**Background**

University and company laboratories develop thin-film coatings on single silicon wafers. They need a magnetron sputter deposition system that one researcher can run, and that changes wafers often without spoiling the vacuum. The maker is a small vacuum-equipment workshop.

**Goals**

- Coat one wafer, 76.2 × 0.38 mm, from four materials in one run, with at least two running together.
- Use standard targets, 50.8 × 6.35 mm.
- Change the wafer without letting air into the deposition space; be ready again within 15 minutes.
- Reach 1 × 10⁻⁷ mbar after a bake, and hold 0.005 to 0.05 mbar while coating.
- Heat the wafer to 750 °C and turn it at up to 30 rpm. Film thickness within ±5%.
- Let the user open the deposition space and change targets with ordinary tools.

**Constraints**

- 20 systems a year; works cost at most $120,000.
- Floor space 2.0 × 1.1 m with everything that sticks out; height 2.25 m. It moves on its own wheels.
- At most 550 kg, without the backing pumps, which stand apart and connect by KF25 flanges.
- Supply: 208 V, 30 A, with at most 24 A drawn continuously. Cooling water at 20 °C and 3 bar, air at 5 bar, and argon, nitrogen and oxygen at 1.5 bar through 1/4 inch face-seal fittings.
- Instruments fit 482.6 mm rack panels to EIA-310.
- A leak of 5 litres of water in any part of the base stays inside and off live parts.
- Opening a guard over the targets' live connections cuts their power.
- If a high-vacuum pump's rotor seizes, the chamber stays on its frame. Allow 4.4 kN m about the pump's axis.
- No budget for dies, moulds or casting patterns. Two fitters with a hoist assemble each system.

**Design reasoning**

**What sets the sizes**

The wafer and targets set the chamber, the wafer's journey sets the length, and a seized pump sets the mounting. At 20 a year without tooling, pieces are cut, folded, turned or milled from stock, and pumps, supplies and instruments are bought.

**Four sources, one wafer**

1. *Sputter upward.* With the sources in the lid, flakes would fall on the wafer, and every lid lift would take water and power lines along. Four guns therefore stand in the floor and the wafer faces down. The price is that flakes can land on the guns.

2. *Tilt the guns and keep the wafer central.* Carrying the wafer over upright guns in turn would prevent mixed films, and heater and drive would have to travel too. The guns lean 30° inward. Their axes travel 118 mm from target to wafer plane and meet it 19 mm off centre; rotation averages the film.

3. *Chamber Ø381.* The guns stand on a radius of 115, so their Ø152 flanges are 163 apart and clear each other by 11. They reach a radius of 191, which matches the shell. The 4 mm wall of 304L sees 0.1 × 190.5 / 4 = 5 MPa. Elastic buckling, the usual limit under outside pressure, would take about 7 MPa on a plain shell, against 0.1.

4. *Water away from vacuum.* The copper cathode and its ferritic yoke are brazed together round the water channel. No O-ring parts water from vacuum, and the magnets stay dry.

**Getting the wafer in**

5. *A load lock, with its arm through the rack.* The stroke is 491. From the chamber's axis to the arm's closed end is 1,355 mm, so a front-to-back line breaks the 1.1 m depth. A rack beyond the arm's end would make the system about 2.3 m long. The arm therefore runs lengthwise through an open rack bay, inside a 1,625 mm frame.

6. *Hand-worked arm and lock gate.* Motors and drivers would spend money on a short task. The arm is a closed tube with magnets inside and out; a bellows with half a metre of stroke would cost far more. The lock gate has a crank of about 28 turns.

7. *Hand-over by a bayonet.* The stage comes down 25 to the paddle, its blades drop 3 further and turn 60°. Rising, their keys lock into the carrier. An M8 screw lifts the stage and holds it without power. Air pressure on the bellows is about 0.1 × π/4 × 38² = 113 N; the drive is rated at 600 N.

**Valves that press without rubbing**

8. Both gates slide their disc across a 150 bore, then lift it 1.5 onto its seat on 6° ramps; open, it stands clear of the bore. A force of 200 N on the carriage gives 200 / tan 6° = 1,900 N before friction. The ring never slides on its seat. Rails, ramps and carriages are 17-4PH, because rollers run on them.

9. The main gate has a stepper and also throttles. Argon at 30 sccm is 0.51 mbar l/s; a 500 l/s pump would hold 0.001 mbar. Reaching 0.005 means throttling to about 100 l/s.

**A lid that opens often**

10. A metal-sealed lid would need a ring of bolts and a new gasket at each target change. A 5 mm FKM O-ring and five claws are quicker, but let more gas through. The ports in the chamber's side and floor keep copper gaskets. The lid is 21 thick and carries the stage; as a plain plate it bows about 0.05 mm under vacuum.

11. Two 800 W lamps in series draw 6.2 A × 208 V = 1.3 kW. Carrier and bayonet are nickel alloy 625 for the heat. A separate limiter trips at 900 °C.

**When a pump seizes, or a hose bursts**

12. Four M10 bolts run from the frame through hollow posts into the chamber's bridges. They stand 127 apart across the pump's axis: 4,400 / (2 × 0.127) = 17 kN each, against a proof load of 58 mm² × 450 MPa = 26 kN. Their rails have 6 mm walls instead of 3.

13. The frame is welded steel tube, so that trays can be seal-welded into it. Each bay's tray holds 488 × 686 × 18.5 mm = 6.2 litres. The RF matching network hangs 40 above the tray floor, under a hood.

**Making**

- Frame: sawn S235 tube and bar, welded and powder coated; threads masked. Sheet pieces are laser-cut and folded.
- Chamber: rolled shell, turned floor, rim and flanges, sawn port tubes. Welding is from the inside, which leaves no trapped gaps toward the vacuum.
- Gates: halves milled from plate, with the seat lapped before they are welded together.
- Lock body: milled from one aluminium block, so only its openings need seals.
- Rack panels and boxes: 5052 sheet, laser-cut; trays and shelves are folded.
- Bought: pumps, gauges, supplies, controllers, motors, bearings, bellows-type hoses, magnets, seals, windows, slides and latches.

**Assembly**

1. Weld and coat the frame; fit casters, feet, table and bridges.
2. Weld, polish and leak-test the chamber. On a stand, fit its blanks, viewport, guns and shutters.
3. Lower the chamber onto its bridges.
4. Fit main gate and pump, lock gate, gauges and lock. Bring the arm in through the rack's open right side.
5. Build the stage on the lid; lower it onto two unevenly spaced dowels, which allow one position only.
6. Hang the three base doors while the middle bay is still open to reach their latches. Then fit services, rack units and cables, and last the rack door and the screwed right skin.
7. Set shutter speeds, prove interlocks, leak-test and bake.

**Check against the brief**

- Four materials, two together: met; three supplies serve four guns, so three can run together. Guns 2 and 3 share a supply and cannot.
- Wafer and targets: met; pocket Ø76.7, target seats for 50.8.
- Wafer change without venting: met by the lock. The 15 minutes are to be tested.
- Base and process pressure: to be tested; the lid's O-ring and the other rubber seals are the weak points for base pressure.
- 750 °C and ±5%: to be tested. 30 rpm: met; the motor gives 40.
- Target change with ordinary tools: met for the claws and screws; missed for the lid, which carries the stage and needs a hoist. The frame must get a hand-cranked lift that raises the lid and swings it aside; its load, its height under 2.25 m and the system's stability with the lid swung out have to be worked out. The model below doesn't have this lift yet, and must have it before it is released.
- Size: met; about 1.76 × 0.92 m with main gate, knob, stop button and hoses, 2.01 m high. Wheels: met; four casters carry 200 kg each.
- Mass: met by estimate, 450 kg; to be weighed.
- Supply: not shown; 4,500 / 208 = 21.6 A holds for a power factor of 1, and below 0.9 the draw passes 24 A. The units' rated currents have to be added up before release. Water, air, process gas and KF25 connections: met. Missed for the nitrogen that vents the chamber, whose hose ends plain. It must get a 1/4 inch face-seal fitting; how this is held on the hose has to be worked out. The model below doesn't have this fitting yet, and must have it before it is released.
- Rack panels: met; each bay is 491 clear.
- Leak of 5 litres: met for holding it, with 6.2 litres per bay when level. Whether spray from a burst hose stays inside and off live parts is to be tested. The jog board in the middle bay and the control unit in the bay beside it, which holds 208 V, are open to the same spray. The control unit has a cover without air slots, because they would let it in; whether it stays cool enough is to be checked. Between this cover and the rear wall a gap of 2 mm stays open, over the 208 V inlet. It must be closed with a strip of foam rubber. The model below doesn't have this strip yet, and must have it before it is released. Missed at the jog board, which has no cover. It must get a closed one; the room for its wires underneath has to be worked out. The model below doesn't have this cover yet, and must have it before it is released.
- Guards: met at the guns; three door switches lie in the supplies' enabling chain. Missed at the rack door, which has the DC supplies' shielded plugs behind it and no switch. It must get one, in series with the other three; its place and its cable's way through the full rack have to be worked out. The model below doesn't have this switch yet, and must have it before it is released.
- Seized rotor: to be tested. The post bolts have margin, and so have the lug screws, which also stand 127 apart and carry 17 kN each. On narrower lugs, with 86 between them, they would carry 4,400 / (2 × 0.086) = 25.6 kN, almost their proof load. The rails reach an estimated 190 MPa, where S235 yields at 235. The bolt heads also bend the rails' upper walls locally; this stress has to be worked out before release.
- Cost: not costed; purchase prices and shop hours must be set against the $120,000 before release. The hand-worked lock, shared DC supply, bought instruments and absence of tooling serve it.
- Two fitters with a hoist: not shown. The lid has three M8 threads for eye bolts; where the hoist takes hold of the chamber has to be worked out.

Still open: the arm has no sensor, so only the operator keeps it clear of gate and stage. It must get switches at both ends of its stroke, which block the lift in between and warn at the gate's crank. They aren't in the model yet; their places and wiring have to be worked out before release.

Other trade-offs: the lift has limit switches but no position readout. The arm droops by an estimated 2 mm, which the lift's extra travel takes up.

design.py (build123d, millimetres) builds the pieces and their assembly, and ends with product, the parts list, where each made piece names the folder of its shop programs. Its other words: bodies: what moves as one, the first standing still; joins: how the copies of a body hold; joints: a tree, each at 0 in the pose drawn; stops: copies that meet at the end of a range; loops: pins that close a linkage; couples: gears, screws, belts and cables; followers: pushed along until they touch; springs: their two ends; order: each copy with the way it comes from, and how far; show: about six seconds of the product at work; yearly: how many are made in a year; spec: the ratings, loads, sizes and flows of such a product; drives: what moves each axis; tools: tool points with their payload; harnesses: wires and cables with their ends, holds and runs, cut to length. Part 1 of 12:

FILE: design.py
"""Load-locked confocal magnetron sputter system: four guns of 50.8 under one heated, turning substrate of 76.2."""

import math
from collections import defaultdict, namedtuple
from contextlib import contextmanager

from build123d import *


def sin(angle):
    return math.sin(math.radians(angle))


def cos(angle):
    return math.cos(math.radians(angle))


def tan(angle):
    return math.tan(math.radians(angle))


def polar(r, angle):
    return (r * cos(angle), r * sin(angle))


def circle_of(d, count, start=0):
    return [polar(d / 2, start + 360 * k / count) for k in range(count)]


def corners(dx, dy, x=0, y=0):
    return [(x + i * dx, y + j * dy) for i in (-1, 1) for j in (-1, 1)]


def shifted(points, x, y):
    return [(u + x, v + y) for u, v in points]


# Millimetres and degrees; x from the frame's left face, y from its front face, z from the floor.
# Main sizes
TUBE, TUBE_WALL, TUBE_R = 38.1, 3, 4
BAY, DEPTH = 491, 762
WIDTH = 3 * BAY + 4 * TUBE
FRAME_Z, BENCH_Z, RACK_Z = 130, 910, 2010
TABLE_T = 6.35
TABLE_Z = BENCH_Z + TABLE_T
AXIS_X, AXIS_Y = 257, 254  # chamber and stage
PORT_Z, ARM_Z = 1215, 1210  # side ports, transfer arm

# Screws: pitch, clearance hole, and the heads' diameter, height and key
PITCH = {2: 0.4, 3: 0.5, 4: 0.7, 5: 0.8, 6: 1, 8: 1.25, 10: 1.5, 12: 1.75, 16: 2}
CLEAR = {2: 2.4, 3: 3.4, 4: 4.5, 5: 5.5, 6: 6.6, 8: 9, 10: 11}
CAP_HEAD = {3: (5.5, 3, 2.5), 4: (7, 4, 3), 5: (8.5, 5, 4), 6: (10, 6, 5), 8: (13, 8, 6), 10: (16, 10, 8)}  # ISO 4762
BUTTON_HEAD = {3: (5.7, 1.65, 2), 4: (7.6, 2.2, 2.5), 5: (9.5, 2.75, 3), 6: (10.5, 3.3, 4)}  # ISO 7380
SUNK_HEAD = {3: (6.72, 1.86, 2), 4: (8.96, 2.48, 2.5), 6: (13.44, 3.72, 4)}  # ISO 10642
PAN_HEAD = {2: (4, 1.6), 5: (9.5, 3.7)}  # ISO 7045
HEX_HEAD = {6: (10, 4), 8: (13, 5.3), 10: (16, 6.4)}  # ISO 4017
E_CLIP = {5: (11, 0.7), 12: (23, 1.3)}  # DIN 6799, by the groove: outside, thickness
G_EIGHTH, G_EIGHTH_PITCH, G_THREE_EIGHTHS, G_THREE_EIGHTHS_PITCH = 9.73, 0.907, 16.66, 1.337  # ISO 228
FINE = 1  # pitch of the fine threads
PRESS, SLIP, RUN = 0.02, 0.02, 0.04  # on the diameter: interference, and the play of sliding and running fits
BEARING_PRESS = 0.005  # a journal's k5

# CF flanges to ISO 3669, with their tubes and gaskets
Flange = namedtuple("Flange", "d t bolts bolt hole circle recess knife tube wall gasket_bore")
CF16 = Flange(34, 7.5, 6, 4, 4.4, 27, 21.4, 18.3, 19.05, 1.5, 16)
CF40 = Flange(70, 12.7, 6, 6, 6.7, 58.7, 48.3, 41.9, 38.1, 1.5, 37)
CF63 = Flange(114, 17.5, 8, 8, 8.4, 92.2, 82.5, 77.2, 63.5, 1.5, 63.7)
CF100 = Flange(152, 20, 16, 8, 8.4, 130.3, 120.6, 115.3, 101.6, 2, 101.8)
CF160 = Flange(203, 22, 20, 8, 8.4, 181, 171.4, 166.1, 152.4, 2, 152.6)
KF25 = (40, 26.2, 28, 24)  # ISO 2861: rim, recess, tube, bore
ISO_K63, ISO_RECESS, ISO_RING_WEB, ISO_CLAW_CIRCLE = (95, 12), (70, 4.5), 3.9, 110  # ISO 1609: rim and recess, each across and deep
KNIFE_DEPTH, KNIFE_FLOOR, KNIFE_ANGLE, GASKET_T = 0.65, 1.2, 20, 2
KNIFE_ROOT = 1  # a flat between the flank and the wall
RING_SEAT = 0.375  # an O-ring's middle lies this share of its cord under the face
TUBE_SETBACK = 5  # a port's tube ends this far behind the flange's face

# Frame
POST_X = [TUBE / 2 + k * (BAY + TUBE) for k in range(4)]
POST_Y = [TUBE / 2, DEPTH - TUBE / 2]
BAY_X = [x + (TUBE + BAY) / 2 for x in POST_X[:3]]
SPAN = DEPTH - 2 * TUBE
RACK_X = POST_X[2] - TUBE / 2  # the tall rack's left face
SILL_Z, LINTEL_Z = FRAME_Z + TUBE, BENCH_Z - TUBE
PLUG_H, PLUG_R, FOOT_THREAD, FOOT_D, FOOT_H = 20, 2, 16, 70, 170
CASTER_AT, CASTER_STEM, CASTER_TRAIL, CASTER_PLATE_T = 88, 12, 30, 10
WHEEL_D, WHEEL_W = 76, 30
SKIN_T, SKIN_FOLD, SKIN_RECESS, SKIN_GAP = 1.5, 20, 4, 4
SKIN_TOP = RACK_Z - TUBE - SKIN_GAP
SKIN_TAB, SKIN_SCREW_Y = 26, (-780, 0, 780)  # a tapped strip on each post
SKIN_SCREWS = [(s * (SPAN - SKIN_TAB) / 2, y) for s in (-1, 1) for y in SKIN_SCREW_Y]
STOP_BUTTON_AT, BUTTON_HOLE = (250, 412), 22.3  # the emergency stop, from the right skin's middle
FAN_W, FAN_H, FAN_BORE, FAN_HUB_D, FAN_AT, FAN_SCREWS = 119, 38, 114, 54, (0, -190), [(s * 52.4, s * 52.4) for s in (-1, 1)]  # under the roof
VENT_SLOT, VENT_PITCH = (160, 8), 20
ARM_HOLE_D = 127
TRAY_RIM = 20  # a drip tray of 6 litres hangs between the sills of each bay
BOW_D, BOW_SPAN, BOW_H, BOW_BEND = 8, 380, 24, 12  # bars that the cables are tied to
LACING_LEG, LACING_TAB, LACING_RELIEF, TIE_SLOT, TIE_SLOT_PITCH, TIE_SLOTS = 22, 13, 8, (8, 10), 15, 43  # slotted angles
LACING = {"end": (TUBE, (590,)), "middle": (BAY + 2 * TUBE, (450, 590)), "left": (RACK_X + TUBE, (450, 620, 790, 1765)), "right": (WIDTH - TUBE, (560, 790, 1765))}  # x and heights of their corners
CABLE_TRAY_L, CABLE_TRAY_W, CABLE_TRAY_RIM, CABLE_TRAY_SLOTS, CABLE_TRAY_TIES = BAY + TUBE - LACING_LEG, 110, 16, 6, (-180, -60, 60, 180)  # from bar to bar
CABLE_TRAYS = {"gun": ("end", "middle", 630, 590), "low": ("middle", "left", 395, 450), "rack": ("left", "right", 630, 790),
               **{name: ("left", "right", 515, z) for name, z in (("supply", 1040), ("controller", 1580), ("outlet", 1765))}}  # their sides, y and height
RISER_W, RISER_RIM, RISER_Y, RISER_SLOTS, RISER_TIES = 250, 12, 585, 16, range(940, 1700, 120)  # upright trays in the rack's sides, and the heights of their slots
RISER_TOP = LACING["left"][1][-1] - LACING_LEG

# Doors
DOOR_GAP = 3
DOOR_H = LINTEL_Z - SILL_Z - 2 * DOOR_GAP
DOOR_Z = (LINTEL_Z + SILL_Z) / 2
LATCH_Z, LATCH_INSET, LATCH_D, LATCH_HOLE, LATCH_THROW = 802, 48, 60, 52, 10
DOOR_PIN_INSET, DOOR_PIN_DEPTH, DOOR_PIN_D, DOOR_PIN_SEAT, DOOR_PIN_HOLE = 80, 11, 6, 10, 8
DOOR_TILT = 19
STRIKE_W, STRIKE_H, STRIKE_T = 14, 40, 3
PAWL_Z = SKIN_FOLD + STRIKE_T
TAG_T = 1
DOOR_EARTH_INSET, DOOR_EARTH_Z, POST_EARTH_X = 110, 250, 29  # the tabs of the earth straps
SWITCH_TAB, SWITCH_DROP, SWITCH_DEPTH = (26, 32, 3), 20, 22  # the door switches, from the rail above and from the door's face
RACK_DOOR_H, RACK_DOOR_Z, RACK_LATCH_Z = RACK_Z - TUBE - SILL_Z - 2 * DOOR_GAP, (RACK_Z - TUBE + SILL_Z) / 2, 1150  # behind the tall rack
FOLD_SLIT, FOLD_SLIT_Y = (12, 3), 300  # the rack door's long folds are slit into three
RACK_VENT_Z, RACK_STRAP_Z = (260, 840, 1530), 400  # air for the control unit, the DC supplies, and the pump and heater controllers; the door's earth tab
HINGE_D, HINGE_H, HINGE_PIN_D, HINGE_PIN_H, HINGE_LEAF, HINGE_LEAF_T, HINGE_OFFSET = 14, 40, 8, 30, 26, 3, 7.5
HINGE_AT, HINGE_Z = (WIDTH - TUBE - DOOR_GAP / 2, DEPTH + HINGE_OFFSET), (RACK_DOOR_Z - 600, RACK_DOOR_Z + 600)

# Table and the chamber's supports
GUN_OPENING_D = 406
PUMP_OPENING, PUMP_OPENING_X = (254, 184), 727
TABLE_SCREW_X, TABLE_SCREW_Y = 96, 213  # from the middle of their rails
COVER_PADS, COVER_PADS_AT = [(-58, 0), (58, 0), (0, -80), (0, 80)], (955, 428)
BRIDGE_Y, BRIDGE_POST_X, BRIDGE_POST_D = AXIS_Y - TUBE / 2, 63.5, 22
BRIDGE_W, BRIDGE_L, BRIDGE_Z, BRIDGE_T = 152, 54, 1037, 19
LUG_W, LUG_T, LUG_REACH, LUG_SCREWS = 150, 12, 216, [(-BRIDGE_POST_X, -206), (BRIDGE_POST_X, -206)]  # as far apart as the posts' bolts, for the same crash
BRIDGE_POSTS = [(-BRIDGE_POST_X, -BRIDGE_Y), (BRIDGE_POST_X, -BRIDGE_Y)]
RAIL_BOLTS = [(AXIS_X - BAY_X[0] + x, 0) for x, _ in BRIDGE_POSTS]  # four bolts M10 A2-70, through the posts into the bridges, bear a rotor crash of 4.4 kN m
CHAMBER_RAIL_WALL, BOLT_ACCESS_D = 6, 20  # the heavy upper wall backs the bolts' heads
TABLE_SCREWS = [(POST_X[0], DEPTH / 2 + s * TABLE_SCREW_Y) for s in (-1, 1)] + [(BAY_X[0] + TABLE_SCREW_X, POST_Y[1])]  # over the doors they end inside the rail
LONG_TABLE_SCREWS = [(BAY_X[1] + TABLE_SCREW_X, y) for y in POST_Y]
OPENING_SCREWS = corners(PUMP_OPENING[0] / 2, PUMP_OPENING[1] / 2, PUMP_OPENING_X, AXIS_Y)
TORCH_AT, TORCH_H = (468, 124), 372

# Chamber
SHELL_D, SHELL_WALL = 381, 4
SHELL_BORE = SHELL_D - 2 * SHELL_WALL
FLOOR_Z, FLOOR_T, FLOOR_CORNER = 1010, 19, 8
RIM_D, RIM_Z, RIM_T, RIM_EDGE, LID_T = 450, 1353, 18, 1.5, 21  # the rim of ISO-K 400
CLAW_GROOVE, CLAW_DEPTH = (RIM_D - 15, RIM_D - 5), 2
LID_Z = RIM_Z + RIM_T
LID_TOP = LID_Z + LID_T
LID_RING = (390, 5)
LID_DOWELS, LID_DOWEL_D, LID_DOWEL_SEAT, LID_DOWEL_H = [polar(210, angle) for angle in (20, 220)], 10, 11, 14  # unevenly spaced, so that the lid fits one way only
LID_EYES = circle_of(340, 3)  # M8, for the eye bolts of a hoist
CLAW_ANGLES, CLAW_BOLT_R = (273, 348, 60, 122, 186), 233
CLAW_H, CLAW_THREAD, CLAW_STUD, CLAW_NUT_H = 31, 10, 24, 15  # the stud stands this far out of the jaw
HANDLE_SPAN, HANDLE_H, HANDLE_D, HANDLE_BEND, LID_HANDLE_Y = 100, 25, 8, 12, 190

# Side ports: flange, angle from +x, height, reach of the face from the axis
Port = namedtuple("Port", "cf angle z reach")
LOCK_PORT = Port(CF160, 0, PORT_Z, 250)
SPARE_PORT = Port(CF160, 180, PORT_Z, 250)
PUMP_PORT = Port(CF160, 90, 1251, 250)  # a spanner passes between its top bolts and the rim
BLANK_PORT = Port(CF63, 241, PORT_Z, 234)
VIEW_PORT = Port(CF63, 299, PORT_Z, 234)
KNOB_PORT = Port(CF16, 270, PORT_Z, 222)
VENT_PORT = Port(CF40, 225, 1104, 228)
PIRANI_PORT = Port(CF40, 90, 1104, 228)
ION_PORT = Port(CF40, 47, 1104, 228)
MANOMETER_PORT = Port(CF40, 47, 1255, 228)
SIDE_PORTS = (LOCK_PORT, SPARE_PORT, PUMP_PORT, BLANK_PORT, VIEW_PORT, KNOB_PORT, VENT_PORT, PIRANI_PORT, ION_PORT, MANOMETER_PORT)

# Floor ports
GUN_ANGLES, GUN_R, FLOOR_PORT_Z = (45, 135, 225, 315), 115, 925
GAS_PORT_AT = polar(160, 270)
EARTH_STUD_AT, BOND_PALM = polar(176, 120), 2.3  # for tubular lugs of 10 mm2

# Vent line
PIPE_D, PIPE_WALL, PIPE_BEND = 6.35, 0.9, 15
PIPE_BORE = PIPE_D - 2 * PIPE_WALL
VENT_STUB, VENT_ANGLE, VENT_RUN, VENT_VALVE_L = 12, 45, 12, 112
VENT_D, VENT_WALL, VENT_BEND = 9.53, 2.1, 20  # heavy 3/8 tube, which carries the valve
VENT_BORE = VENT_D - 2 * VENT_WALL

# Shutter feedthroughs, measured from their CF face
FEED_H, FEED_D, FEED_NECK_D, FEED_SPIGOT_D, FEED_SCREWS = 48, 30, 18, 12, [(-12, 0), (12, 0)]
SHUTTER_SHAFT_D, SHAFT_FLAT, SHAFT_TOP, SHAFT_CLIP = 6, 2.4, FEED_H + 14, 5
FEED_SEAL_D, FEED_SEAL_Z, FEED_BUSH_D, FEED_BUSH_Z, FEED_CLIP_Z = 9.1, 26, 12, 28.8, FEED_H - 0.8
FEED_BUSH_PRESS = 3 * PRESS
FEED_BUSH_BORE = SHUTTER_SHAFT_D + FEED_BUSH_PRESS + RUN  # pressed in, the PEEK closes by the whole interference and leaves the shaft 0.08
BLADE_T, VIEW_BLADE_T = 1, 0.5
HUB_ENDS, HUB_W, HUB_H, HUB_SLIT, HUB_SLIT_END, HUB_PINCH_X = (-12, 24), 12, 10, 1, 10, -7  # each blade's slit hub grips its shaft with about 4 N m
ACTUATOR_W, ACTUATOR_L, ACTUATOR_H, ACTUATOR_PORT_Z, AIR_FITTING_L = 30, 22, 46, 19, 11
ACTUATOR_PORTS = [(0, -ACTUATOR_L / 2), (0, ACTUATOR_L / 2)]
NEEDLE_D, NEEDLE_TOP, NEEDLES = 5, ACTUATOR_PORT_Z + 9, [(0, s * (ACTUATOR_L / 2 + 4)) for s in (-1, 1)]  # each fitting throttles the air that leaves, for a swing of 0.3 s or more
VIEW_BLADE_Y, VIEW_BLADE_X, VIEW_BLADE_D, VIEW_SWING = 138, 77, 72, 60
KNOB_D, KNOB_H, KNOB_HEAD, KNOB_STOP_R, KNOB_MARKS = 40, 36, 12, 5.7, [(0, 0), (0, 11)]
KEEPER_T, STOP_PIN_D, STOP_PIN_L, STOP_SLOT_DEPTH, KNOB_SCREW_Z = 6, 3, 8, 2.8, 5.4
KNOB_Z = FEED_H + KEEPER_T + 0.1

# Magnetron guns. A head's z runs along its tilted axis, from the knee of the stem.
GUN_TILT, GUN_KNEE_Z = 30, 1068
STEM_D, STEM_WALL, STEM_BEND, STEM_END, STEM_FOOT_Z = 19.05, 1.5, 40, 30, 780
TARGET_D, TARGET_T, TARGET_Z, MESH_T = 50.8, 6.35, 68, 0.25
MESH_Z = TARGET_Z - MESH_T
GUN_BASE_D, GUN_BASE_Z, INSULATOR_Z, YOKE_Z, CATHODE_Z = 70, 26, 36, 49, 54
CATHODE_D, CATHODE_RING, WATER_CHANNEL, WATER_CHANNEL_H = 66, (48.5, 1.5), (33, 23), 10  # the channel lies under the race track
CATHODE_SCREWS, CLAMP_SCREWS = circle_of(59, 3, 60), circle_of(57.5, 3)
SLEEVE_D, SLEEVE_CUP_D, SLEEVE_FLOOR = 4.5, 7.2, 1.5  # they part the cathode from its steel screws
RING_MAGNET, CENTRE_MAGNET_D, MAGNET_H, MAGNET_PLAY = (46, 38), 18, 12, 0.4  # a race track of 28, and the field's null 24 over the target
MAGNET_Z = TARGET_Z - 0.5 - MAGNET_H
WATER_STUB_D, WATER_STUB_BORE, WATER_STUB_Y, WATER_STUB_Z, WATER_SLOT_DEPTH = 4, 2.4, 4.5, YOKE_Z - 12, 2.5
FERRULE_D, FERRULE_BORE, FERRULE_L = 8, 6.2, 11  # it squeezes the hose's wall by 30% over the barb
TERMINAL_D, TERMINAL_H, TERMINAL_AT, TERMINAL_LEAN = 7, 8, (-8, 2.5), 15  # its flat lies on y = 0, and the lug leans toward the stem
TERMINAL_Z = YOKE_Z - TERMINAL_H / 2
GUN_CAN_D, GUN_CAN_H, GUN_CAN_NECK, GUN_CAN_THREAD, GUN_CAP_T = 50, 56, 16, 44, 4  # from the stem's foot
CAN_NECK_D, CAN_SLIT, CAN_CROSS_SLIT, CAN_PINCH_X, CAN_PINCH_Y, CAN_SCREW_Z = 36, 3, (1, 3), -13.5, 7, 9.5  # the neck is a clamp, and carries the RF return
N_THREAD, N_PITCH = 15.88, 1.058  # type N coaxial connector, 5/8-24
GUN_JACK_AT, GUN_HOSES_AT, GUN_DRAINS = (-8, 0), [(12, -7), (12, 7)], [(0, -16), (0, 16)]
GUN_HOSE_D, GROMMET_W, GUN_CAP_SPIGOT = 6, 9, 7
CLAMP_LIP, DARK_SPACE, CHIMNEY_D, CHIMNEY_TOP = 1.5, 2, 58, 102
CLAMP_TOP = TARGET_Z + TARGET_T + CLAMP_LIP
CLAMP_BORE, SHIELD_BORE = 47, 46  # the shield's lip hides the clamp ring and its screws from the plasma
GUN_SHUTTER_X, GUN_SHUTTER_Z, GUN_SWING = 33, 1186, 50
GUN_BLADE_BEND, GUN_BLADE_SLOPE, GUN_BLADE_D = 55, 38, 62

# Gate valves, CF160. A valve's x runs toward its bonnet
# face: half the length between flanges; top: the bonnet's seat; pivot and arm: the lever's; shut, open: its angles
Gate = namedtuple("Gate", "width face top bonnet pivot arm shut open")
LOCK_GATE = Gate(190, 40, 272, (220, 68), (165, 76), 140, -39, 37)
MAIN_GATE = Gate(200, 40, 348, (250, 68), (253, 59), 130, -92, 20)  # shut, its lever stands past the dead point
LOCK_GATE_SLANT = 36
GATE_BORE, GATE_HALF_T, GATE_ROOM, GATE_ROOM_W, GATE_GROOVE_W = 150, 17, 13, 169, 180
GATE_FOOT, BONNET_T, DISC_STOP_T, GATE_SEAT_D = 90, 8, 2, 166  # a flange's spigot passes the wall and is the seat
GATE_FIELD_MARGIN, GATE_FIELD_H, GATE_FIELD_R = 8, 1, 22  # the raised field on the main gate's face
GATE_DISC_W, GATE_DISC_R, GATE_DISC_T, GATE_RING = 166, 34, 7, (153.5, 3.5)
DOVETAIL_W, DOVETAIL_ANGLE, DOVETAIL_DEPTH = 6, 60, 2.6  # its mouth of 3 keeps the ring in
GATE_LIFT, GATE_RAMP, GATE_OVERTRAVEL = 1.5, 6, 1.2  # 200 N on the carriage give the 1500 N that squeeze the ring by 25%
GATE_OVERRUN = GATE_LIFT / math.tan(math.radians(GATE_RAMP))
CARRIAGE_W, CARRIAGE_T, CARRIAGE_FOOT, CARRIAGE_LUG, PIN_NOTCH_W, PIN_NOTCH_Y = 168, 8, 78, 8.5, 32, 26
ROLLER_D, ROLLER_W, ROLLER_X, GLIDE_D, GLIDE_SEAT, GLIDE_X = 8, 5, (-47, 47), 5, 6, (-34, 68)
RAMP_Y, RAMP_ENDS = CARRIAGE_W / 2 - CARRIAGE_LUG - 0.5 - ROLLER_W / 2, (-5, 17)  # the inner rollers bear on the disc's ramps, the outer ones on the body's rails
GATE_RAIL_L, GATE_RAIL_T, GATE_RAIL_X, GATE_GROOVE_R = 136, 2, 6, 8
CAM_L, CAM_W, CAM_R, CAM_TOP = 40, 12, 4, GATE_ROOM - GATE_DISC_T + 1
RAMP_PIN_D, RAMP_PIN_L, RAMP_PIN_X, RAMP_PIN_Z, RAMP_PIN_PLAY = 4, 30, -7, 1, 0.3  # it only keeps the disc on the rollers
GATE_SPRING_D, GATE_SPRING_WIRE, GATE_SPRING_L, GATE_SPRING_FREE, GATE_SPRING_COILS = 5.6, 0.7, 40, 64, 24  # L: with the gate shut
GATE_SPRING_X, GATE_SPRING_Z, SPRING_TROUGH_Z = CAM_L / 2 - 2, 1.25, -3.1
LEVER_Z, LEVER_T, LEVER_PIN_D, LEVER_HUB_D, LEVER_SQUARE = -8.3, 4, 6, 28, 10
LINK_Z, LINK_T, LINK_W, LINK_ARM, LINK_L, LINK_PIN_L, LINK_BUSH_D = -10.5, 2, 14, 28, 70, 8, 8  # z: the underside of the lock's lever and of the stem's shoe
LINK_PLATES_Z = (LINK_Z - 0.1 - LINK_T, LINK_Z + LEVER_T + 0.1)  # links and pivot arms lie on both sides of them
SHOE_X, SHOE_THREAD = (8, 19), 10  # from its pin
GATE_STEM_D, GATE_STEM_TOP, STEM_BUSH_D, STEM_OFFSET, STEM_HEAD_D, STEM_HEAD_H, STEM_KEY_X = 16, 106, 19, 56, 36, 10, 17
BONNET_CORD = 2.5
GATE_BELLOWS_D, GATE_BELLOWS_BORE, GATE_BELLOWS_L = 30, 20, 40
STEM_KEY_Z = GATE_BELLOWS_L + STEM_HEAD_H / 2
CRANK_NECK_D, CRANK_NECK_H, CRANK_H, CRANK_D, CRANK_PIN_R = 48, 108, 147, 68, 27
CRANK_THREAD, CRANK_BEARING, CRANK_BEARING_Z, CRANK_NUT_Z, CRANK_NUT_TOP, CRANK_FLAT = 8, (15, 35, 15.9), 88.5, 86, 125, 6.5  # bearing 3202
CRANK_CIRCLIP = (37, 1.5)  # DIN 472
CRANK_SCREWS, CRANK_SWITCH_ANGLE = circle_of(58, 4, 45), 60  # the switch lies behind the housing
CRANK_DISH_R = 20  # a shallow recess in the drum's end
CAN_D, CAN_H, CAN_PLATE_D, CAN_PLATE_T, CAN_SEAT_Z = 68, 30, 86, 8, 4
SENSOR_R, SENSOR_D, SENSOR_L, SENSOR_MAGNET_D, SENSOR_SOCKET_Z = 22, 8, 14, 10, 18
SENSOR_LEAD = 15  # they stand so far beyond the lever's ends, and so close in its last 8 degrees only
PROXIMITY_L, PROXIMITY_NOSE = 30, 5.5  # inductive switches M8
STEPPER_BOSS_T, STEPPER_PILOT, GATE_SEAL, STEPPER_SCREWS = 16, (40, 2), (24, 14, 7), circle_of(70, 4, 45)
GATE_SEAL_Z = STEPPER_BOSS_T - STEPPER_PILOT[1] - GATE_SEAL[2]

# Main turbopump, from its inlet face
TURBO_L, TURBO_D, TURBO_FINS = 200, 170, range(163, 196, 6)  # fins cool the motor
COOLER_W, COOLER_X, COOLER_Z = 124, -95, TURBO_L - 64  # the bracket of its air-cooling kit holds a fan that blows across the fins
ROTOR_D, ROTOR_HUB_D, ROTOR_BLADES, ROTOR_Z = 146, 85, 32, 16
SPIDER_HUB_D, SPIDER_CAP_D, SPOKE_W, SPOKE_BLEND = 52, 45, 6, 4
TURBO_ROWS = [(ROTOR_Z, 11, 42), (29, 9, 48), (40, 8, 52), (50, 7, 56), (59, 6, 60), (67, 5, 64), (74, 4, 68), (80, 4, 68), (86, 3, 72)]  # rotor and stator in turn: z, height, lean
DRAG_D, DRAG_Z, DRAG_END, FORE_PORT_X, FORE_PORT_Z = 120, 94, 140, 111, 178  # the drag stage and the outlet
KF_RING_WEB, FORELINE_D, FORELINE_BEND = 3.9, KF25[2], 60
FORELINE_END, FORK_Z, FORK_T = (POST_X[0], DEPTH + 33, 200), 240, 4  # where the backing pump's line is clamped on
LOCK_FORELINE_END = (POST_X[1], *FORELINE_END[1:])  # the lock has a backing pump of its own

# Load lock; its pieces are drawn at their x and z, with y = 0 on the transfer axis
LOCK_FACE_X = AXIS_X + LOCK_PORT.reach + 2 * LOCK_GATE.face
LOCK_NECK_X, LOCK_STEP_X, LOCK_X, LOCK_END_X = 640, 683, 748, 902
LOCK_W, LOCK_NECK_W, LOCK_Z, LOCK_H = 168, 122, 1154, 101.6
LOCK_TOP, LOCK_MID = LOCK_Z + LOCK_H, LOCK_Z + LOCK_H / 2
LOCK_WELL_D, LOCK_FLOOR, LOCK_SLOT, LOCK_SLOT_R, LOCK_ARM_BORE = 130, 16, (100, 32), 10, 30
NECK_PLATE_T, NECK_WALL, NECK_CORD = 10, 4, 3
NECK_SCREWS = [(y, ARM_Z + z) for y in (-45, 0, 45) for z in (-34, 34)]
COVER_T, COVER_RING = 6.35, (140, 4)
WINDOW_X, WINDOW_RING_D, WINDOW_RING_T, WINDOW_CLEAR, WINDOW_GLASS = 736, 80, 10, 44, (56, 6)
WINDOW_RING, WINDOW_SEAT, WINDOW_LINER_T, WINDOW_SCREWS = (45, 2.5), 13, 0.5, circle_of(66, 4, 45)
LOCK_VENT_X, LOCK_GAUGE_X, LOCK_PORT_BORE = 836, 876, 7  # in the rear face
LOCK_PUMP_X, LOCK_PUMP_BORE, WALL_CLAW_ANGLES, WALL_CLAW_H, WALL_CLAW_SCREW = LOCK_X, 63, (45, 135, 225, 315), 23, 12  # an ISO 63 port, straight into the well
LOCK_PUMP_SCREWS = [polar(ISO_CLAW_CIRCLE / 2, angle) for angle in WALL_CLAW_ANGLES]
LOCK_FORE_PORT_Y, LOCK_FORE_PORT_Z = 68, 100  # its outlet looks down

# Transfer arm
ARM_STROKE = LOCK_X - AXIS_X
ARM_TUBE_D, ARM_TUBE_WALL, ARM_END_X = 28.6, 1.5, 1612
FLANGE_RING = (41, 3)  # under the arm's flange and the stage
ARM_BORE, ARM_ROD_D, ARM_ROD_FLAT, ARM_ROD_X, ARM_TAIL_D = 26, 16, 7, 796, 12  # the sliders pass the flange's bore
ARM_CAP_L = 6
ARM_FLAT_END = LOCK_END_X + ARM_STROKE + 17
BUSH_COLLAR_D, BUSH_COLLAR_T, HANDLE_THREAD, HANDLE_PITCH = 33, 2, 50, 2  # the lock's face shuts the rod bush's collar in; the handle's bushes are screwed in
HANDLE_X, ARM_HANDLE_L, ARM_HANDLE_D, ARM_BUSH_L = 1524, 66, 75, 10
COLLAR_D, COLLAR_L = 48, 13
PADDLE_D, PADDLE_T, PADDLE_SEAT, PADDLE_SCREWS = 96, 7, 18, [(801, 0), (809, 0)]
CARRIER_D, CARRIER_T, WAFER_D, WAFER_T = 92, 6, 76.2, 0.38
PADDLE_RECESS_D, PADDLE_LEAD_IN, PADDLE_KEY_R, CARRIER_NOTCH_W, CARRIER_NOTCHES = CARRIER_D + 0.8, 1, 45, 8, circle_of(CARRIER_D + 1, 3)  # a pin in the paddle clocks the carrier

# Substrate stage; its pieces are drawn at their heights, about the chamber's axis
LIFT_DOWN, LIFT_UP, HANDOVER = 31, 10, 25  # the bayonet is free to turn from 26 to 30.6 down, and 2 lower as the arm droops; the lower switch trips at 30.3
STAGE_HUB_D, STAGE_BORE, STAGE_SCREWS = 54, 21, circle_of(31, 4, 45)
STAGE_PILOT_D, STAGE_PILOT_H = 24, 3
BASE_ARM_Z, BELLOWS_Z, HEAD_Z, HEAD_ARM_Z, HEAD_TOP = 1409, 1427, 1477, 1482, 1508
STAGE_ARM_T, STAGE_ARM_W, BELLOWS_D, BELLOWS_BORE = 13, 44, 48, 28
LIFT_X, LIFT_THREAD, LIFT_POST_D, LIFT_POST_TOP, LIFT_NUT_H = -67, 8, 21, 1467, 14
GUIDE_AT, GUIDE_D, GUIDE_BUSH_D, GUIDE_TOP = [(-39, -12), (-39, 12)], 12, 16, 1512
GUIDE_BUSH_PRESS, GUIDE_BUSH_BORE = 0.04, GUIDE_D + 0.06  # pressed in, the bore closes by 0.03
COLUMN_D, COLUMN_THREAD, HOUSING_THREAD, LIFT_HOUSING_D, LIFT_HOUSING_Z, LIFT_MOTOR_Z = 32, 28, 24, 47, 1573, 1635
LIFT_BEARING_Z, LIFT_SCREW_Z, LIFT_SHOULDER_Z, LIFT_MOTOR_SCREWS = 1582, 1456, 1514, circle_of(40, 3, 180)
LIFT_NUT_THREAD, LIFT_NUT_SPIGOT, LIFT_POST_THREAD = 12, 8, 12
POST_LOCK_Z, NUT_LOCK_Z, COLUMN_LOCK_Z, HOUSING_LOCK_Z = BASE_ARM_Z + 6, LIFT_POST_TOP - 4.5, HEAD_ARM_Z + 6, LIFT_HOUSING_Z + 4  # set screws lock the lift's four threads
STAGE_BEARING, DRIVE_FLAT = (8, 16, 5), 3.5  # bearing 688
LIMIT_X, LIMIT_POST_T, DOG_D, DOG_Z = -53, 6, 4, HEAD_ARM_Z + STAGE_ARM_T / 2
SWITCH_W, SWITCH_TIP, SWITCH_TRAVEL, SWITCH_PRESSED, SWITCH_SCREWS = 6.4, 9.3, 1.9, 1.6, [(-4.75, 0), (4.75, 0)]  # they trip at 0.9, so 0.7 before the lift's stops
STAGE_UP_AT = (-72, HEAD_ARM_Z + STAGE_ARM_T - 3)  # its switch sees the stage head down to 3 under the process height
SWITCH_REACH = DOG_D / 2 + SWITCH_TIP - SWITCH_PRESSED
SWITCH_Z = (DOG_Z - LIFT_DOWN - SWITCH_REACH, DOG_Z + LIFT_UP + SWITCH_REACH)
LIMIT_POST_SCREWS = [(LIMIT_X + x, BASE_ARM_Z + STAGE_ARM_T / 2) for x in (-6, 6)]
ROTARY_W, ROTARY_Z, ROTARY_TOP, SPIN_MOTOR_Z, SPIN_MOTOR_D, SPIN_MOTOR_H = 38, 1518, 1582, 1665, 44, 86
ROTARY_SCREWS, SPIN_MOTOR_SCREWS, JUNCTION_SCREWS = corners(14, 14), circle_of(37, 3, 90), [(-13, 1551), (13, 1551)]
SPINDLE_D, SPINDLE_TOP, SPINDLE_SEAL_Z, SPINDLE_BEARING_Z = 8, 1642, 1524, (1530, 1579)
SPINDLE_CLIP_Z, ROTARY_PILOT_D = SPINDLE_BEARING_Z[1] + STAGE_BEARING[2], 20
COUPLING_D, COUPLING_L = 18, 30
CARRIER_Z = ARM_Z + HANDOVER
BAYONET_Z, BAYONET_R, BAYONET_TWIST, BAYONET_HUB_D = CARRIER_Z + 8, 17, 60, 16
INDEX_D, INDEX_H, TICK_W, HOME_FLAG, HOME_FLAG_Y = 21, 4.5, 1, (12, 10), 5.5  # the spindle's coupling is its dial and its home flag
INDEX_TICKS = {INDEX_H: circle_of(INDEX_D, 3, -90), 2.5: circle_of(INDEX_D, 3, -90 + BAYONET_TWIST)}  # long: the carrier's notch meets the paddle's pin; short: the blades pass its ways
SPIN_COUPLING_Z, HOME_GAP = SPIN_MOTOR_Z - 22, 0.5
INDEX_MARK = [(0, SPIN_COUPLING_Z - 16), (0, SPIN_COUPLING_Z - 13)]  # the ticks are read against this line in the front window's sill
CARRIER_COLLAR_D, CARRIER_ROOF_Z, CARRIER_FUNNEL_H, BLADE_ROOM_R, BLADE_END_R = 44, BAYONET_Z + 2 - CARRIER_Z, 2, BAYONET_R + 0.5, BAYONET_R + 0.8
BAYONET_KEY_D, BAYONET_KEY_H, BLADE_WAY_W, KEY_NOTCH_W, CARRIER_FLOOR = 27, 1, 9, 7, 2.4  # the blades' raised roots key into notches of the carrier as it hangs
WAFER_POCKET_D, WAFER_POCKET_DEPTH, WAFER_SCREWS = WAFER_D + 0.5, 0.45, circle_of(81, 3, 60)  # the screws seat on the carrier, and the wafer lies free on their flanges
HEATER_D, HEATER_Z, HEATER_TOP, HEATER_TUBE_D, HEATER_TUBE_WALL = 104, 1256, 1292, 19.05, 2
HEATER_SCREWS, LAMP_Y, LAMP_SCREW_X, LAMP_PIN_Y, LAMP_PIN_H = circle_of(97, 3), 20, 31, 11, 14
PROBES, PROBE_PIN_X, PROBE_PIN_Y = [(0, 32), (-12, 32)], 4, 4  # one thermocouple for the controller and one for the limiter
FEED_PIN_L, FEED_PINS = 40, [(0, -4), (0, 4)]
PIN_CAP_D, PIN_CAP_BORE, PIN_END, PIN_CAP_LAP = 6, 3.2, 5, 4  # an alumina cap slides over each mains pin's welded end and laps the lead's first bead, so that no live metal lies open
SUBSTRATE_SHUTTER_AT, SUBSTRATE_BLADE_Z, SUBSTRATE_BLADE_D, SUBSTRATE_SWING = (76, 26), 1227, 96, 85
REFLECTOR_D, REFLECTOR_T = 85, 0.5
LAMP_Z = HEATER_TOP - 4 - REFLECTOR_T
LEAD_POST_H, LEAD_POST_Y, LEAD_HOLE, CAN_POST_AT, LID_POSTS_AT = 32, 4, 2.8, (-47, 0), [(-140, 2), (94, 52)]
THERMOCOUPLE_AT, HEATER_FEED_AT, HOOD_W, HOOD_H, HOOD_SEAT, HOOD_SCREWS = (118, 48), (-165, 2), 44, 33, 18, [(-17, -17), (17, 17)]
HEATER_BUSHING_D, HEATER_HUB_D, HEATER_PIN_Z = 14, 32, HEATER_TOP + 8
LID_UNION_AT, RELIEF_AT, RELIEF_BORE = [(-86, -95), (-130, 62)], (-152, -62), 11

# Racks to EIA-310. A panel's own axes: x to the right, y up, z toward the user, its back on z = 0.
U, RACK_W, RACK_HOLES, PANEL_T, PANEL_GAP = 44.45, 482.6, 465, 3, 0.8
UNIT_HOLES = (6.35, 22.225, 38.1)
PANEL_HOLE_Y = {1: 15.875, 2: 38.1, 3: 28.575, 4: 50.8}
HALF_BLANK_X = 8  # a half-width unit's inner screws
RAIL_Y, RAIL_W, RAIL_T = 33, 20, 5
LOW_ROW, MID_ROW, TOP_ROW = (192, 17), (963, 10), (1437, 12)  # the rails' runs of holes: first height, units
LOW_BAY_UNITS = 15
SHELF_W, SHELF_L, SHELF_T, SHELF_RIM, SHELF_DROP = 448, 300, 2, 70, 5  # the rims reach the panel's upper screws
SHELF_SCREW_X, SHELF_SCREW_Z = 110, (-50, -170)
SUBRACK_WINDOW, SUBRACK_BOX = (412, 116), (430, 240, 120)
CONTROL_BOX, CONTROL_SCREWS = (410, 260, 136), corners(186, 53)
BOX_T, BOX_LIP = 2, 18
MODULE_W, MODULE_H, MODULE_T, MODULE_GAP = 106.68, 128.4, 2.5, 0.4  # 21 HP to IEC 60297
MODULE_SCREW_INSET, MODULE_SCREW_Y, MODULE_HOLE = 7.62, 61.2, 3.2
MODULE_SIDE_SCREWS = corners(94, 29)
MODULE_WINDOW_W, PUMP_WINDOW_W, MODULE_EARTH_AT = 170, 90, (-60, -48)
ROCKER, ROCKER_SCREWS, ROCKER_X = (37, 37), corners(9.5, 28), 46
MAIN_BREAKER, MAIN_BREAKER_SCREWS, MAIN_BREAKER_Y = (43, 66), [(0, -40), (0, 40)], -10
BREAKER_POLES, BREAKER_HUB = [(-11, 9), (11, 9)], [(9, -10)]
HEATER_ROCKER_AT, HEATER_BUTTON_AT, PID_AT = (-54, -3), (-4, -4), (52, -6)
PID, PID_SCREWS = (52, 50), [(0, -31), (0, 31)]
JOYSTICK_AT, SPEED_KNOB_AT = (15, 10), (-28, 8)
JOG_LAMPS, JOG_TRIMMERS, JOG_SCREWS = [(-28, 34), (-12, 33), (-2, 28)], [(-18, -38), (22, -38)], corners(43, 29)
SLIDE_L, SLIDE_T, SLIDE_H, SLIDE_X, DRAWER_TRAVEL = 400, 12.7, 36, 219.5, 300  # SLIDE_X: its outer face
SLIDE_FRONT, SLIDE_SCREWS, DRAWER_SCREWS, BRACKET_T = -6, (-50, -360), (-30, -300), 3
DRAWER_W, DRAWER_FRONT_W = 2 * (SLIDE_X - SLIDE_T), 439
LAPTOP, LAPTOP_Y = (330, 270, 30), 38
STORE_LATCH_AT = (-28, 20)
ARM_BAY_WINDOW, ARM_BAY_DEPTH = (426, 124), 300

# Bought instruments: units of their row, place across it, front, display
Display = namedtuple("Display", "w h at face")
Instrument = namedtuple("Instrument", "units x w h depth display ear", defaults=[()])  # ear: screws that go through the panel, in place of the shelf
EAR_T = 5
GAUGE_CONTROLLER = Instrument(2, -121, 162, 77, 230, Display(92, 18, (0, 16), 5))
PRESSURE_CONTROLLER = Instrument(2, -128, 172, 72, 220, Display(66, 52, (-46, -2), 5))
DC_SUPPLY = Instrument(2, -110, 214, 77, 290, Display(60, 24, (-18, 6), 8))
RF_SUPPLY = Instrument(3, -116, 202, 121, 290, Display(78, 32, (-41, 10), 6))
MATCH_CONTROLLER = Instrument(3, 119, 196, 80, 220, Display(76, 32, (-36, 10), 6), [(-112, s * 28.5) for s in (-1, 1)])
PUMP_DISPLAY, GLASS_T = Display(58, 24, (0, 8), MODULE_T), 1
GLAZED = {"RF supply": "#56627a plastic", "Match controller": "#5d6085 plastic"}  # the instruments with a lit screen

# Services, on the inside of the low bay's rear panel
SERVICE_Z, SERVICE_SCREW_Y = LOW_ROW[0] + LOW_BAY_UNITS * U / 2, (-5 * U, 5 * U)
CABLE_PORT, CABLE_PORT_AT = (200, 52), (-90, 292)
PORT_WAYS, PORT_GRIP = {"heater": (-88, 10), "power": (-60, 18), "signal": (-22, 16), "stage": (22, 7), "air": (66, 8)}, 16  # x and bore of the ways through it, and how far their collars stand out
MFC_X, MFC_Y, MFC_FOOT, MFC_END, GAS_Z = 85, (80, 140, 200), [(-34.5, -9), (34.5, 9)], 62, -12.7
FACE_SEAL, FACE_SEAL_PITCH, FACE_SEAL_DEPTH, FACE_SEAL_NUT = 14.29, 1.411, 12.7, 20.6  # face seal 1/4, thread 9/16-18
FACE_SEAL_BEAD, FACE_SEAL_NOSE, FACE_SEAL_MALE, FACE_GASKET = (7.85, 0.4), (12.2, 4.8), 15.7, (11.9, 5.6, 0.7)
UNION_L, UNION_GLAND_L = 38, 25
GAS_INLET_X, GAS_VALVE_X, HEADER_X, HEADER_W, HEADER_END = -165, 92, 130, 12, 10  # from a flow controller's middle
BULKHEAD_HEX, BULKHEAD_THREAD, BULKHEAD_END, INLET_HOSE_Z, INLET_HOSE_X = (19.05, 7), -14, -24, -58, -120  # from the panel's inside
GAS_INLET_TIP = PANEL_T + BULKHEAD_HEX[1] + FACE_SEAL_MALE
INLET_HOSE = [(GAS_INLET_X, 0, BULKHEAD_END), (GAS_INLET_X, 0, INLET_HOSE_Z), (INLET_HOSE_X, 0, INLET_HOSE_Z), (INLET_HOSE_X, 0, GAS_Z), (-MFC_END - FACE_GASKET[2] - UNION_GLAND_L, 0, GAS_Z)]
GAS_LINE_Z, HEADER_BORE, HEADER_FLOOR = 830, 4.5, MFC_Y[0] - 3
AIR_VALVES_AT, AIR_VALVE_X, AIR_VALVE_SCREWS = (120, -20), [17 * (k - 3.5) for k in range(8)], [(-74, 0), (74, 0)]
MANIFOLD_AT, MANIFOLD_L, MANIFOLD_W, MANIFOLD_SCREWS = [(80, -290), (80, -190)], 180, 32, [(-78, 0), (78, 0)]
MANIFOLD_OUTLETS, OUTLET_D, FLOW_SWITCH_L = (-60, -25, 25, 60), 4, 52
GALLERY_D, GALLERY_END, GALLERY_Z = 8, MANIFOLD_OUTLETS[0] - 6, -MANIFOLD_W / 2 - 2
INLET_AT, INLET_D, INLET_SCREWS = (-150, 190), 58, [(-30, -30), (30, 30)]
SELECTOR_AT, SELECTOR_SCREWS = (-120, -60), [(-45, 0), (45, 0)]
SERVICE_VENTS_AT, SERVICE_EARTH_AT = (-120, -290), (200, -215)
MATCH_BOX, MATCH_AT, MATCH_Z = (230, 330, 130), (-60, 150), 40  # it hangs in a hood, behind the guns' cans and over the tray's rim
MATCH_SCREWS = [(s * 90, 30) for s in (-1, 1)]
DRIP_HOOD_EAVES, DRIP_HOOD_TOP = (10, 70), MATCH_BOX[2] + 12  # the long eave covers its plugs
DRIP_HOOD_X = (DRIP_HOOD_EAVES[1] - DRIP_HOOD_EAVES[0]) / 2

# What stands in the electronics boxes, from the middle of the floor (x, y) or on the rear wall (x, z)
BOARD_T, STANDOFF_D, STANDOFF_H, CLINCH_D = 1.6, 4.2, 14, 6.4
CONTROL_BOARD, CONTROL_BOARD_AT, CONTROL_BOARD_SCREWS = (300, 100), (-20, 77), [(x, y) for x in (-143, 12, 143) for y in (-43, 43)]
GAS_SOCKET_X, VALVE_SOCKET_X, USB_X, INTERLOCK_X, OUTPUT_X, BOARD_SUPPLY_X = (-122, -92, -62), -22, 28, 57, 105, 122  # on the control board
LOW_SUPPLY, LOW_SUPPLY_AT, LOW_SUPPLY_SCREWS = (159, 97, 30), (-10, -72), [(-39, 0), (39, 0)]
CONTROL_INLET_AT, CONTROL_STUD_AT = (170, 70), (175, -10)
JOG_BOARD, JOG_BOARD_AT, JOG_BOARD_SCREWS = (150, 100), (-120, 67), corners(68, 43)
STAGE_SOCKET_X, JOG_SUPPLY_X, JOG_HEADER_X, JOG_HEADER_Y = -38, 50, (-42, -8, 26), -43  # on the jog board
STAGE_NETS, JOYSTICK_NETS = ("LIFT_A", "LIFT_B", "SPIN_A", "SPIN_B", "UP", "RAISE", "DOWN", "LOWER", "HOME", "CW"), ("+24V", "UP", "DOWN", "CW", "CCW", "HOME")
C14_HOLE, OUTLETS_HOLE, OUTLET_PITCH, GLAND_THREAD, FEED_CABLE_D = (28, 21), (28, 94), 23, 22, 13
OUTLETS_AT, GLAND_AT = [(s * MODULE_W + x, 54) for s in (-1, 1) for x in (-ROCKER_X, ROCKER_X)], (0, 26)
TERMINALS_AT, POWER_STUD_AT, STOP_SOCKET_AT, UNIT_SCREWS = (0, 30), (60, 20), (0, 90), [(-18, 0), (18, 0)]
HEATER_INLET_AT, HEATER_SOCKETS_AT, PUMP_WINDOW = (-85, 75), [(x, 75) for x in (-40, 0, 40)], (60, 84)
CONTACTOR_AT, HEATER_RELAY_AT, HEATER_STUD_AT, HEATER_TAB_AT = (-50, 10), (40, 45), (-60, 70), (-90, -30)
LIMITER_AT, LIMITER_SCREWS, PARTITION_X, COVER_SLOT, COVER_SLOT_PITCH = (90, 50), [(0, -18), (0, 18)], 111, (3, 80), 10  # a pin of 4 does not pass the slots

UP, DOWN, LEFT, RIGHT, FRONT, BACK = (0, 0, 1), (0, 0, -1), (-1, 0, 0), (1, 0, 0), (0, -1, 0), (0, 1, 0)
CENTRE = ((0, 0),)
CUT = Mode.SUBTRACT
FLIP = Rot(180, 0, 0)

# Sockets and terminals: width, height (0: round), how far the mouth stands proud, its depth, and how far the plug reaches beyond it
Mouth = namedtuple("Mouth", "w h proud depth reach")

MOUTHS = {"C13": Mouth(27, 19, 2, 17, 44), "D-sub 9": Mouth(19, 10, 6, 6, 34), "D-sub 15": Mouth(27, 10, 6, 6, 34), "USB-A": Mouth(14, 7, 0.5, 12, 24), "barrel": Mouth(8, 0, 0.5, 10, 24),
          "M8 4": Mouth(8, 0, 7, 7, 30), "M12 4": Mouth(12, 0, 9, 9, 40), "M12 12": Mouth(12, 0, 9, 9, 40), "M17 3": Mouth(17, 0, 10, 10, 52), "M17 7": Mouth(17, 0, 10, 10, 52),
          "N": Mouth(N_THREAD, 0, 18, 8, 0), "fitting": Mouth(7, 0, 3, 3, 0), "lead": Mouth(6, 0, 1, 0, 0), "ferrule": Mouth(6, 8, 1, 1, 5), "screw": Mouth(4, 5, 1, 1, 2),
          "spade 6.3": Mouth(6.3, 0.8, 8, 0, 12), "solder": Mouth(1, 0, 3, 0, 1), "weld": Mouth(1, 0, 0, 0, 1), "ring M5": Mouth(10, 0, 0, 0, 11), "open": Mouth(0, 0, 0, 0, 0)}

# Where the bought units have them
Contact = namedtuple("Contact", "by at out pins pitch row", defaults=(DOWN, 1, 0, RIGHT))


def on_back(depth, **sockets):
    return {name: Contact(by, (x, y, -depth), DOWN, *pins) for name, (by, x, y, *pins) in sockets.items()}


CONTACTS = {
    "Pirani gauge": {"cable": Contact("D-sub 9", (0, 0, 115), UP)},
    "Ion gauge": {"cable": Contact("D-sub 9", (0, 0, 135), UP)},
    "Manometer": {"cable": Contact("D-sub 15", (0, 0, 140), UP)},
    "Gate motor case": {"cable": Contact("lead", (0, 0, 118), UP)},
    "Main turbo case": {"cable": Contact("M17 7", (20, -110, 180), FRONT), "fan": Contact("M8 4", (-45, -98, 172), LEFT, row=UP)},
    "Lock turbo case": {"cable": Contact("M17 7", (0, 0, 140), UP), "vent": Contact("M8 4", (0, 42, 58), BACK)},
    "Proximity switch": {"cable": Contact("M8 4", (0, 0, PROXIMITY_L), UP)},
    "Shutter switch": {"cable": Contact("M8 4", (0, 11, 9), BACK)},
    "Lock vent valve": {"cable": Contact("M8 4", (0, 11, 36), BACK)},
    "Lock gauge": {"cable": Contact("M12 4", (0, 0, 70), UP)},
    "Lift motor case": {"cable": Contact("lead", (0, 21, 70), BACK)},
    "Spin motor case": {"cable": Contact("lead", (0, SPIN_MOTOR_D / 2, 30), BACK)},
    "Junction box": {"stage": Contact("M12 12", (29, 45, 1524), RIGHT, row=BACK), "probe": Contact("M8 4", (29, 28, 1540), RIGHT, row=UP), "controller": Contact("M8 4", (15, 55, 1525), BACK),
                     "spin": Contact("M8 4", (22, 44, 1594), UP), "lift": Contact("M8 4", (-28, 44, 1594), UP), "limits": Contact("M8 4", (-37, 46, 1570), LEFT, row=UP),
                     "shutter": Contact("M8 4", (15, 55, 1560), BACK), "home": Contact("M8 4", (-15, 55, 1575), BACK)},
    "Gauge controller": on_back(GAUGE_CONTROLLER.depth, mains=("C13", 60, 10), pirani=("D-sub 9", -58, 18), ion=("D-sub 9", -58, -12), lock=("D-sub 9", -18, 18), relay=("D-sub 9", -18, -12)),
    "Pressure controller": on_back(PRESSURE_CONTROLLER.depth, mains=("C13", 62, 10), motor=("D-sub 9", -60, 18), sensors=("D-sub 9", -60, -12), manometer=("D-sub 15", -12, 18)),
    "DC supply": on_back(DC_SUPPLY.depth, mains=("C13", 80, 10), output=("N", 10, -5), enable=("D-sub 9", -70, 10)),
    "RF supply": on_back(RF_SUPPLY.depth, mains=("C13", 70, 20), output=("N", -60, 0), enable=("D-sub 9", 20, -25)),
    "Match controller": on_back(MATCH_CONTROLLER.depth, mains=("C13", 40, 15), network=("D-sub 15", -50, 0)),
    "Pump controller": on_back(200, mains=("C13", 0, 18), pump=("M17 7", 0, -24)),
    "Main breaker": on_back(60, line=("ferrule", 0, -32, 2, 22), load=("ferrule", 0, 32, 2, 22), release=("ferrule", 0, 0, 2, 12)),
    "Stop button": on_back(36, cable=("M12 4", 0, 0)),
    "Fan case": {"cable": Contact("lead", (0, FAN_W / 2 + 6, 18), BACK)},
    "Earth tab": {k: Contact("spade 6.3", (0, y, 2), UP) for k, y in enumerate((-4, 4))},
    "Panel earth tab": {0: Contact("spade 6.3", (0, 0, 2), UP)},
    "Rocker breaker": on_back(50, line=("spade 6.3", 0, 22, 2, 18), load=("spade 6.3", 0, -10, 2, 18)),
    "Temperature controller": on_back(100, mains=("screw", -12, 14, 2, 7), alarm=("screw", -12, -14, 2, 7), probe=("screw", 12, 14, 2, 7), output=("screw", 12, -14, 2, 7)),
    "Heater button": on_back(40, enable=("screw", 0, 3.5, 2, 6), switched=("screw", 0, -3.5, 2, 6)),
    "Heater contactor": {name: Contact("spade 6.3", (x, 0, 36), UP, 2, 16, BACK) for name, x in (("line", -18), ("load", 0), ("coil", 18))},
    "Heater relay": {"load": Contact("ferrule", (-20, 0, 23), UP, 2, 26, BACK), "input": Contact("ferrule", (20, 0, 23), UP, 2, 26, BACK)},
    "Temperature limiter": {name: Contact("ferrule", (0, y, 40), UP, 2, 10) for name, y in (("mains", -24), ("contact", -4), ("probe", 24))},
    "Heater socket": {"cable": Contact("M17 3", (0, 0, 3), UP), **on_back(18, load=("screw", 0, 4, 2, 8), earth=("screw", 0, -5))},
    "Signal socket": {"cable": Contact("M12 4", (0, 0, 3), UP), **on_back(18, wires=("solder", 0, 0, 2, 4), more=("solder", 0, 5, 2, 4))},
    "Mains inlet": on_back(40, feed=("ferrule", 0, 8, 3, 12), earth=("ferrule", 0, -16)),
    "Power inlet": {"cord": Contact("C13", (0, 0, 2), UP), **on_back(22, line=("spade 6.3", 0, 4, 2, 14), earth=("spade 6.3", 0, -5))},
    "Power outlets": {**{k: Contact("C13", (0, (1.5 - k) * OUTLET_PITCH, 2), UP) for k in range(4)}, **on_back(22, line=("spade 6.3", 0, 20, 2, 14), earth=("spade 6.3", 0, -20))},
    "Terminal block": {"feed": Contact("ferrule", (0, 20, 22), BACK, 3, 12), "left": Contact("ferrule", (-14, -20, 22), FRONT, 2, 10), "right": Contact("ferrule", (14, -20, 22), FRONT, 2, 10),
                       "fused": Contact("ferrule", (-17, 0, 34), UP, 2, 16, BACK), **{f"earth {k}": Contact("ferrule", (12 + 8 * (k // 2), 9 - 18 * (k % 2), 34), UP) for k in range(8)}},
    "Low-voltage supply": {name: Contact("ferrule", (LOW_SUPPLY[0] / 2, y, 16), RIGHT, pins, 9.5, BACK) for name, y, pins in (("mains", -28, 2), ("earth", -13, 1), ("output", 12, 2))},
    "Joystick": on_back(45, wires=("solder", 0, 0, 6, 3)),
    "Speed knob": on_back(24, wires=("solder", 0, 0, 3, 2.5)),
    "Jog lamp": on_back(10, wires=("solder", 0, 0, 2, 2.5)),
    "Jog trimmer": on_back(10, wires=("solder", 0, 0, 2, 2.5)),
    "Laptop": {"usb": Contact("USB-A", (-110, LAPTOP[1] / 2, 9), BACK), "supply": Contact("barrel", (110, LAPTOP[1] / 2, 9), BACK)},
    "Laptop adapter": {"mains": Contact("C13", (30, 24, 15), BACK), "output": Contact("lead", (-35, 24, 15), BACK)},
    "Flow controller": on_back(125, cable=("D-sub 9", 0, 0)),
    "Gas valve": on_back(70, air=("fitting", GAS_VALVE_X, 0)),
    "Air valve island": {"cable": Contact("D-sub 9", (-82, 0, -12), LEFT, row=BACK), **on_back(52, enable=("M8 4", AIR_VALVE_X[3], -14)),
                         **{f"port {k + 1}{'AB'[side]}": Contact("fitting", (x, 25, z), BACK) for k, x in enumerate(AIR_VALVE_X) for side, z in enumerate((-6, -16)[:1 + (k > 2)])}},
    "Flow switch": {"cable": Contact("M8 4", (0, 11, 25), BACK)},
    "Door switch": {"cable": Contact("M8 4", (0, 0, 10), UP)},
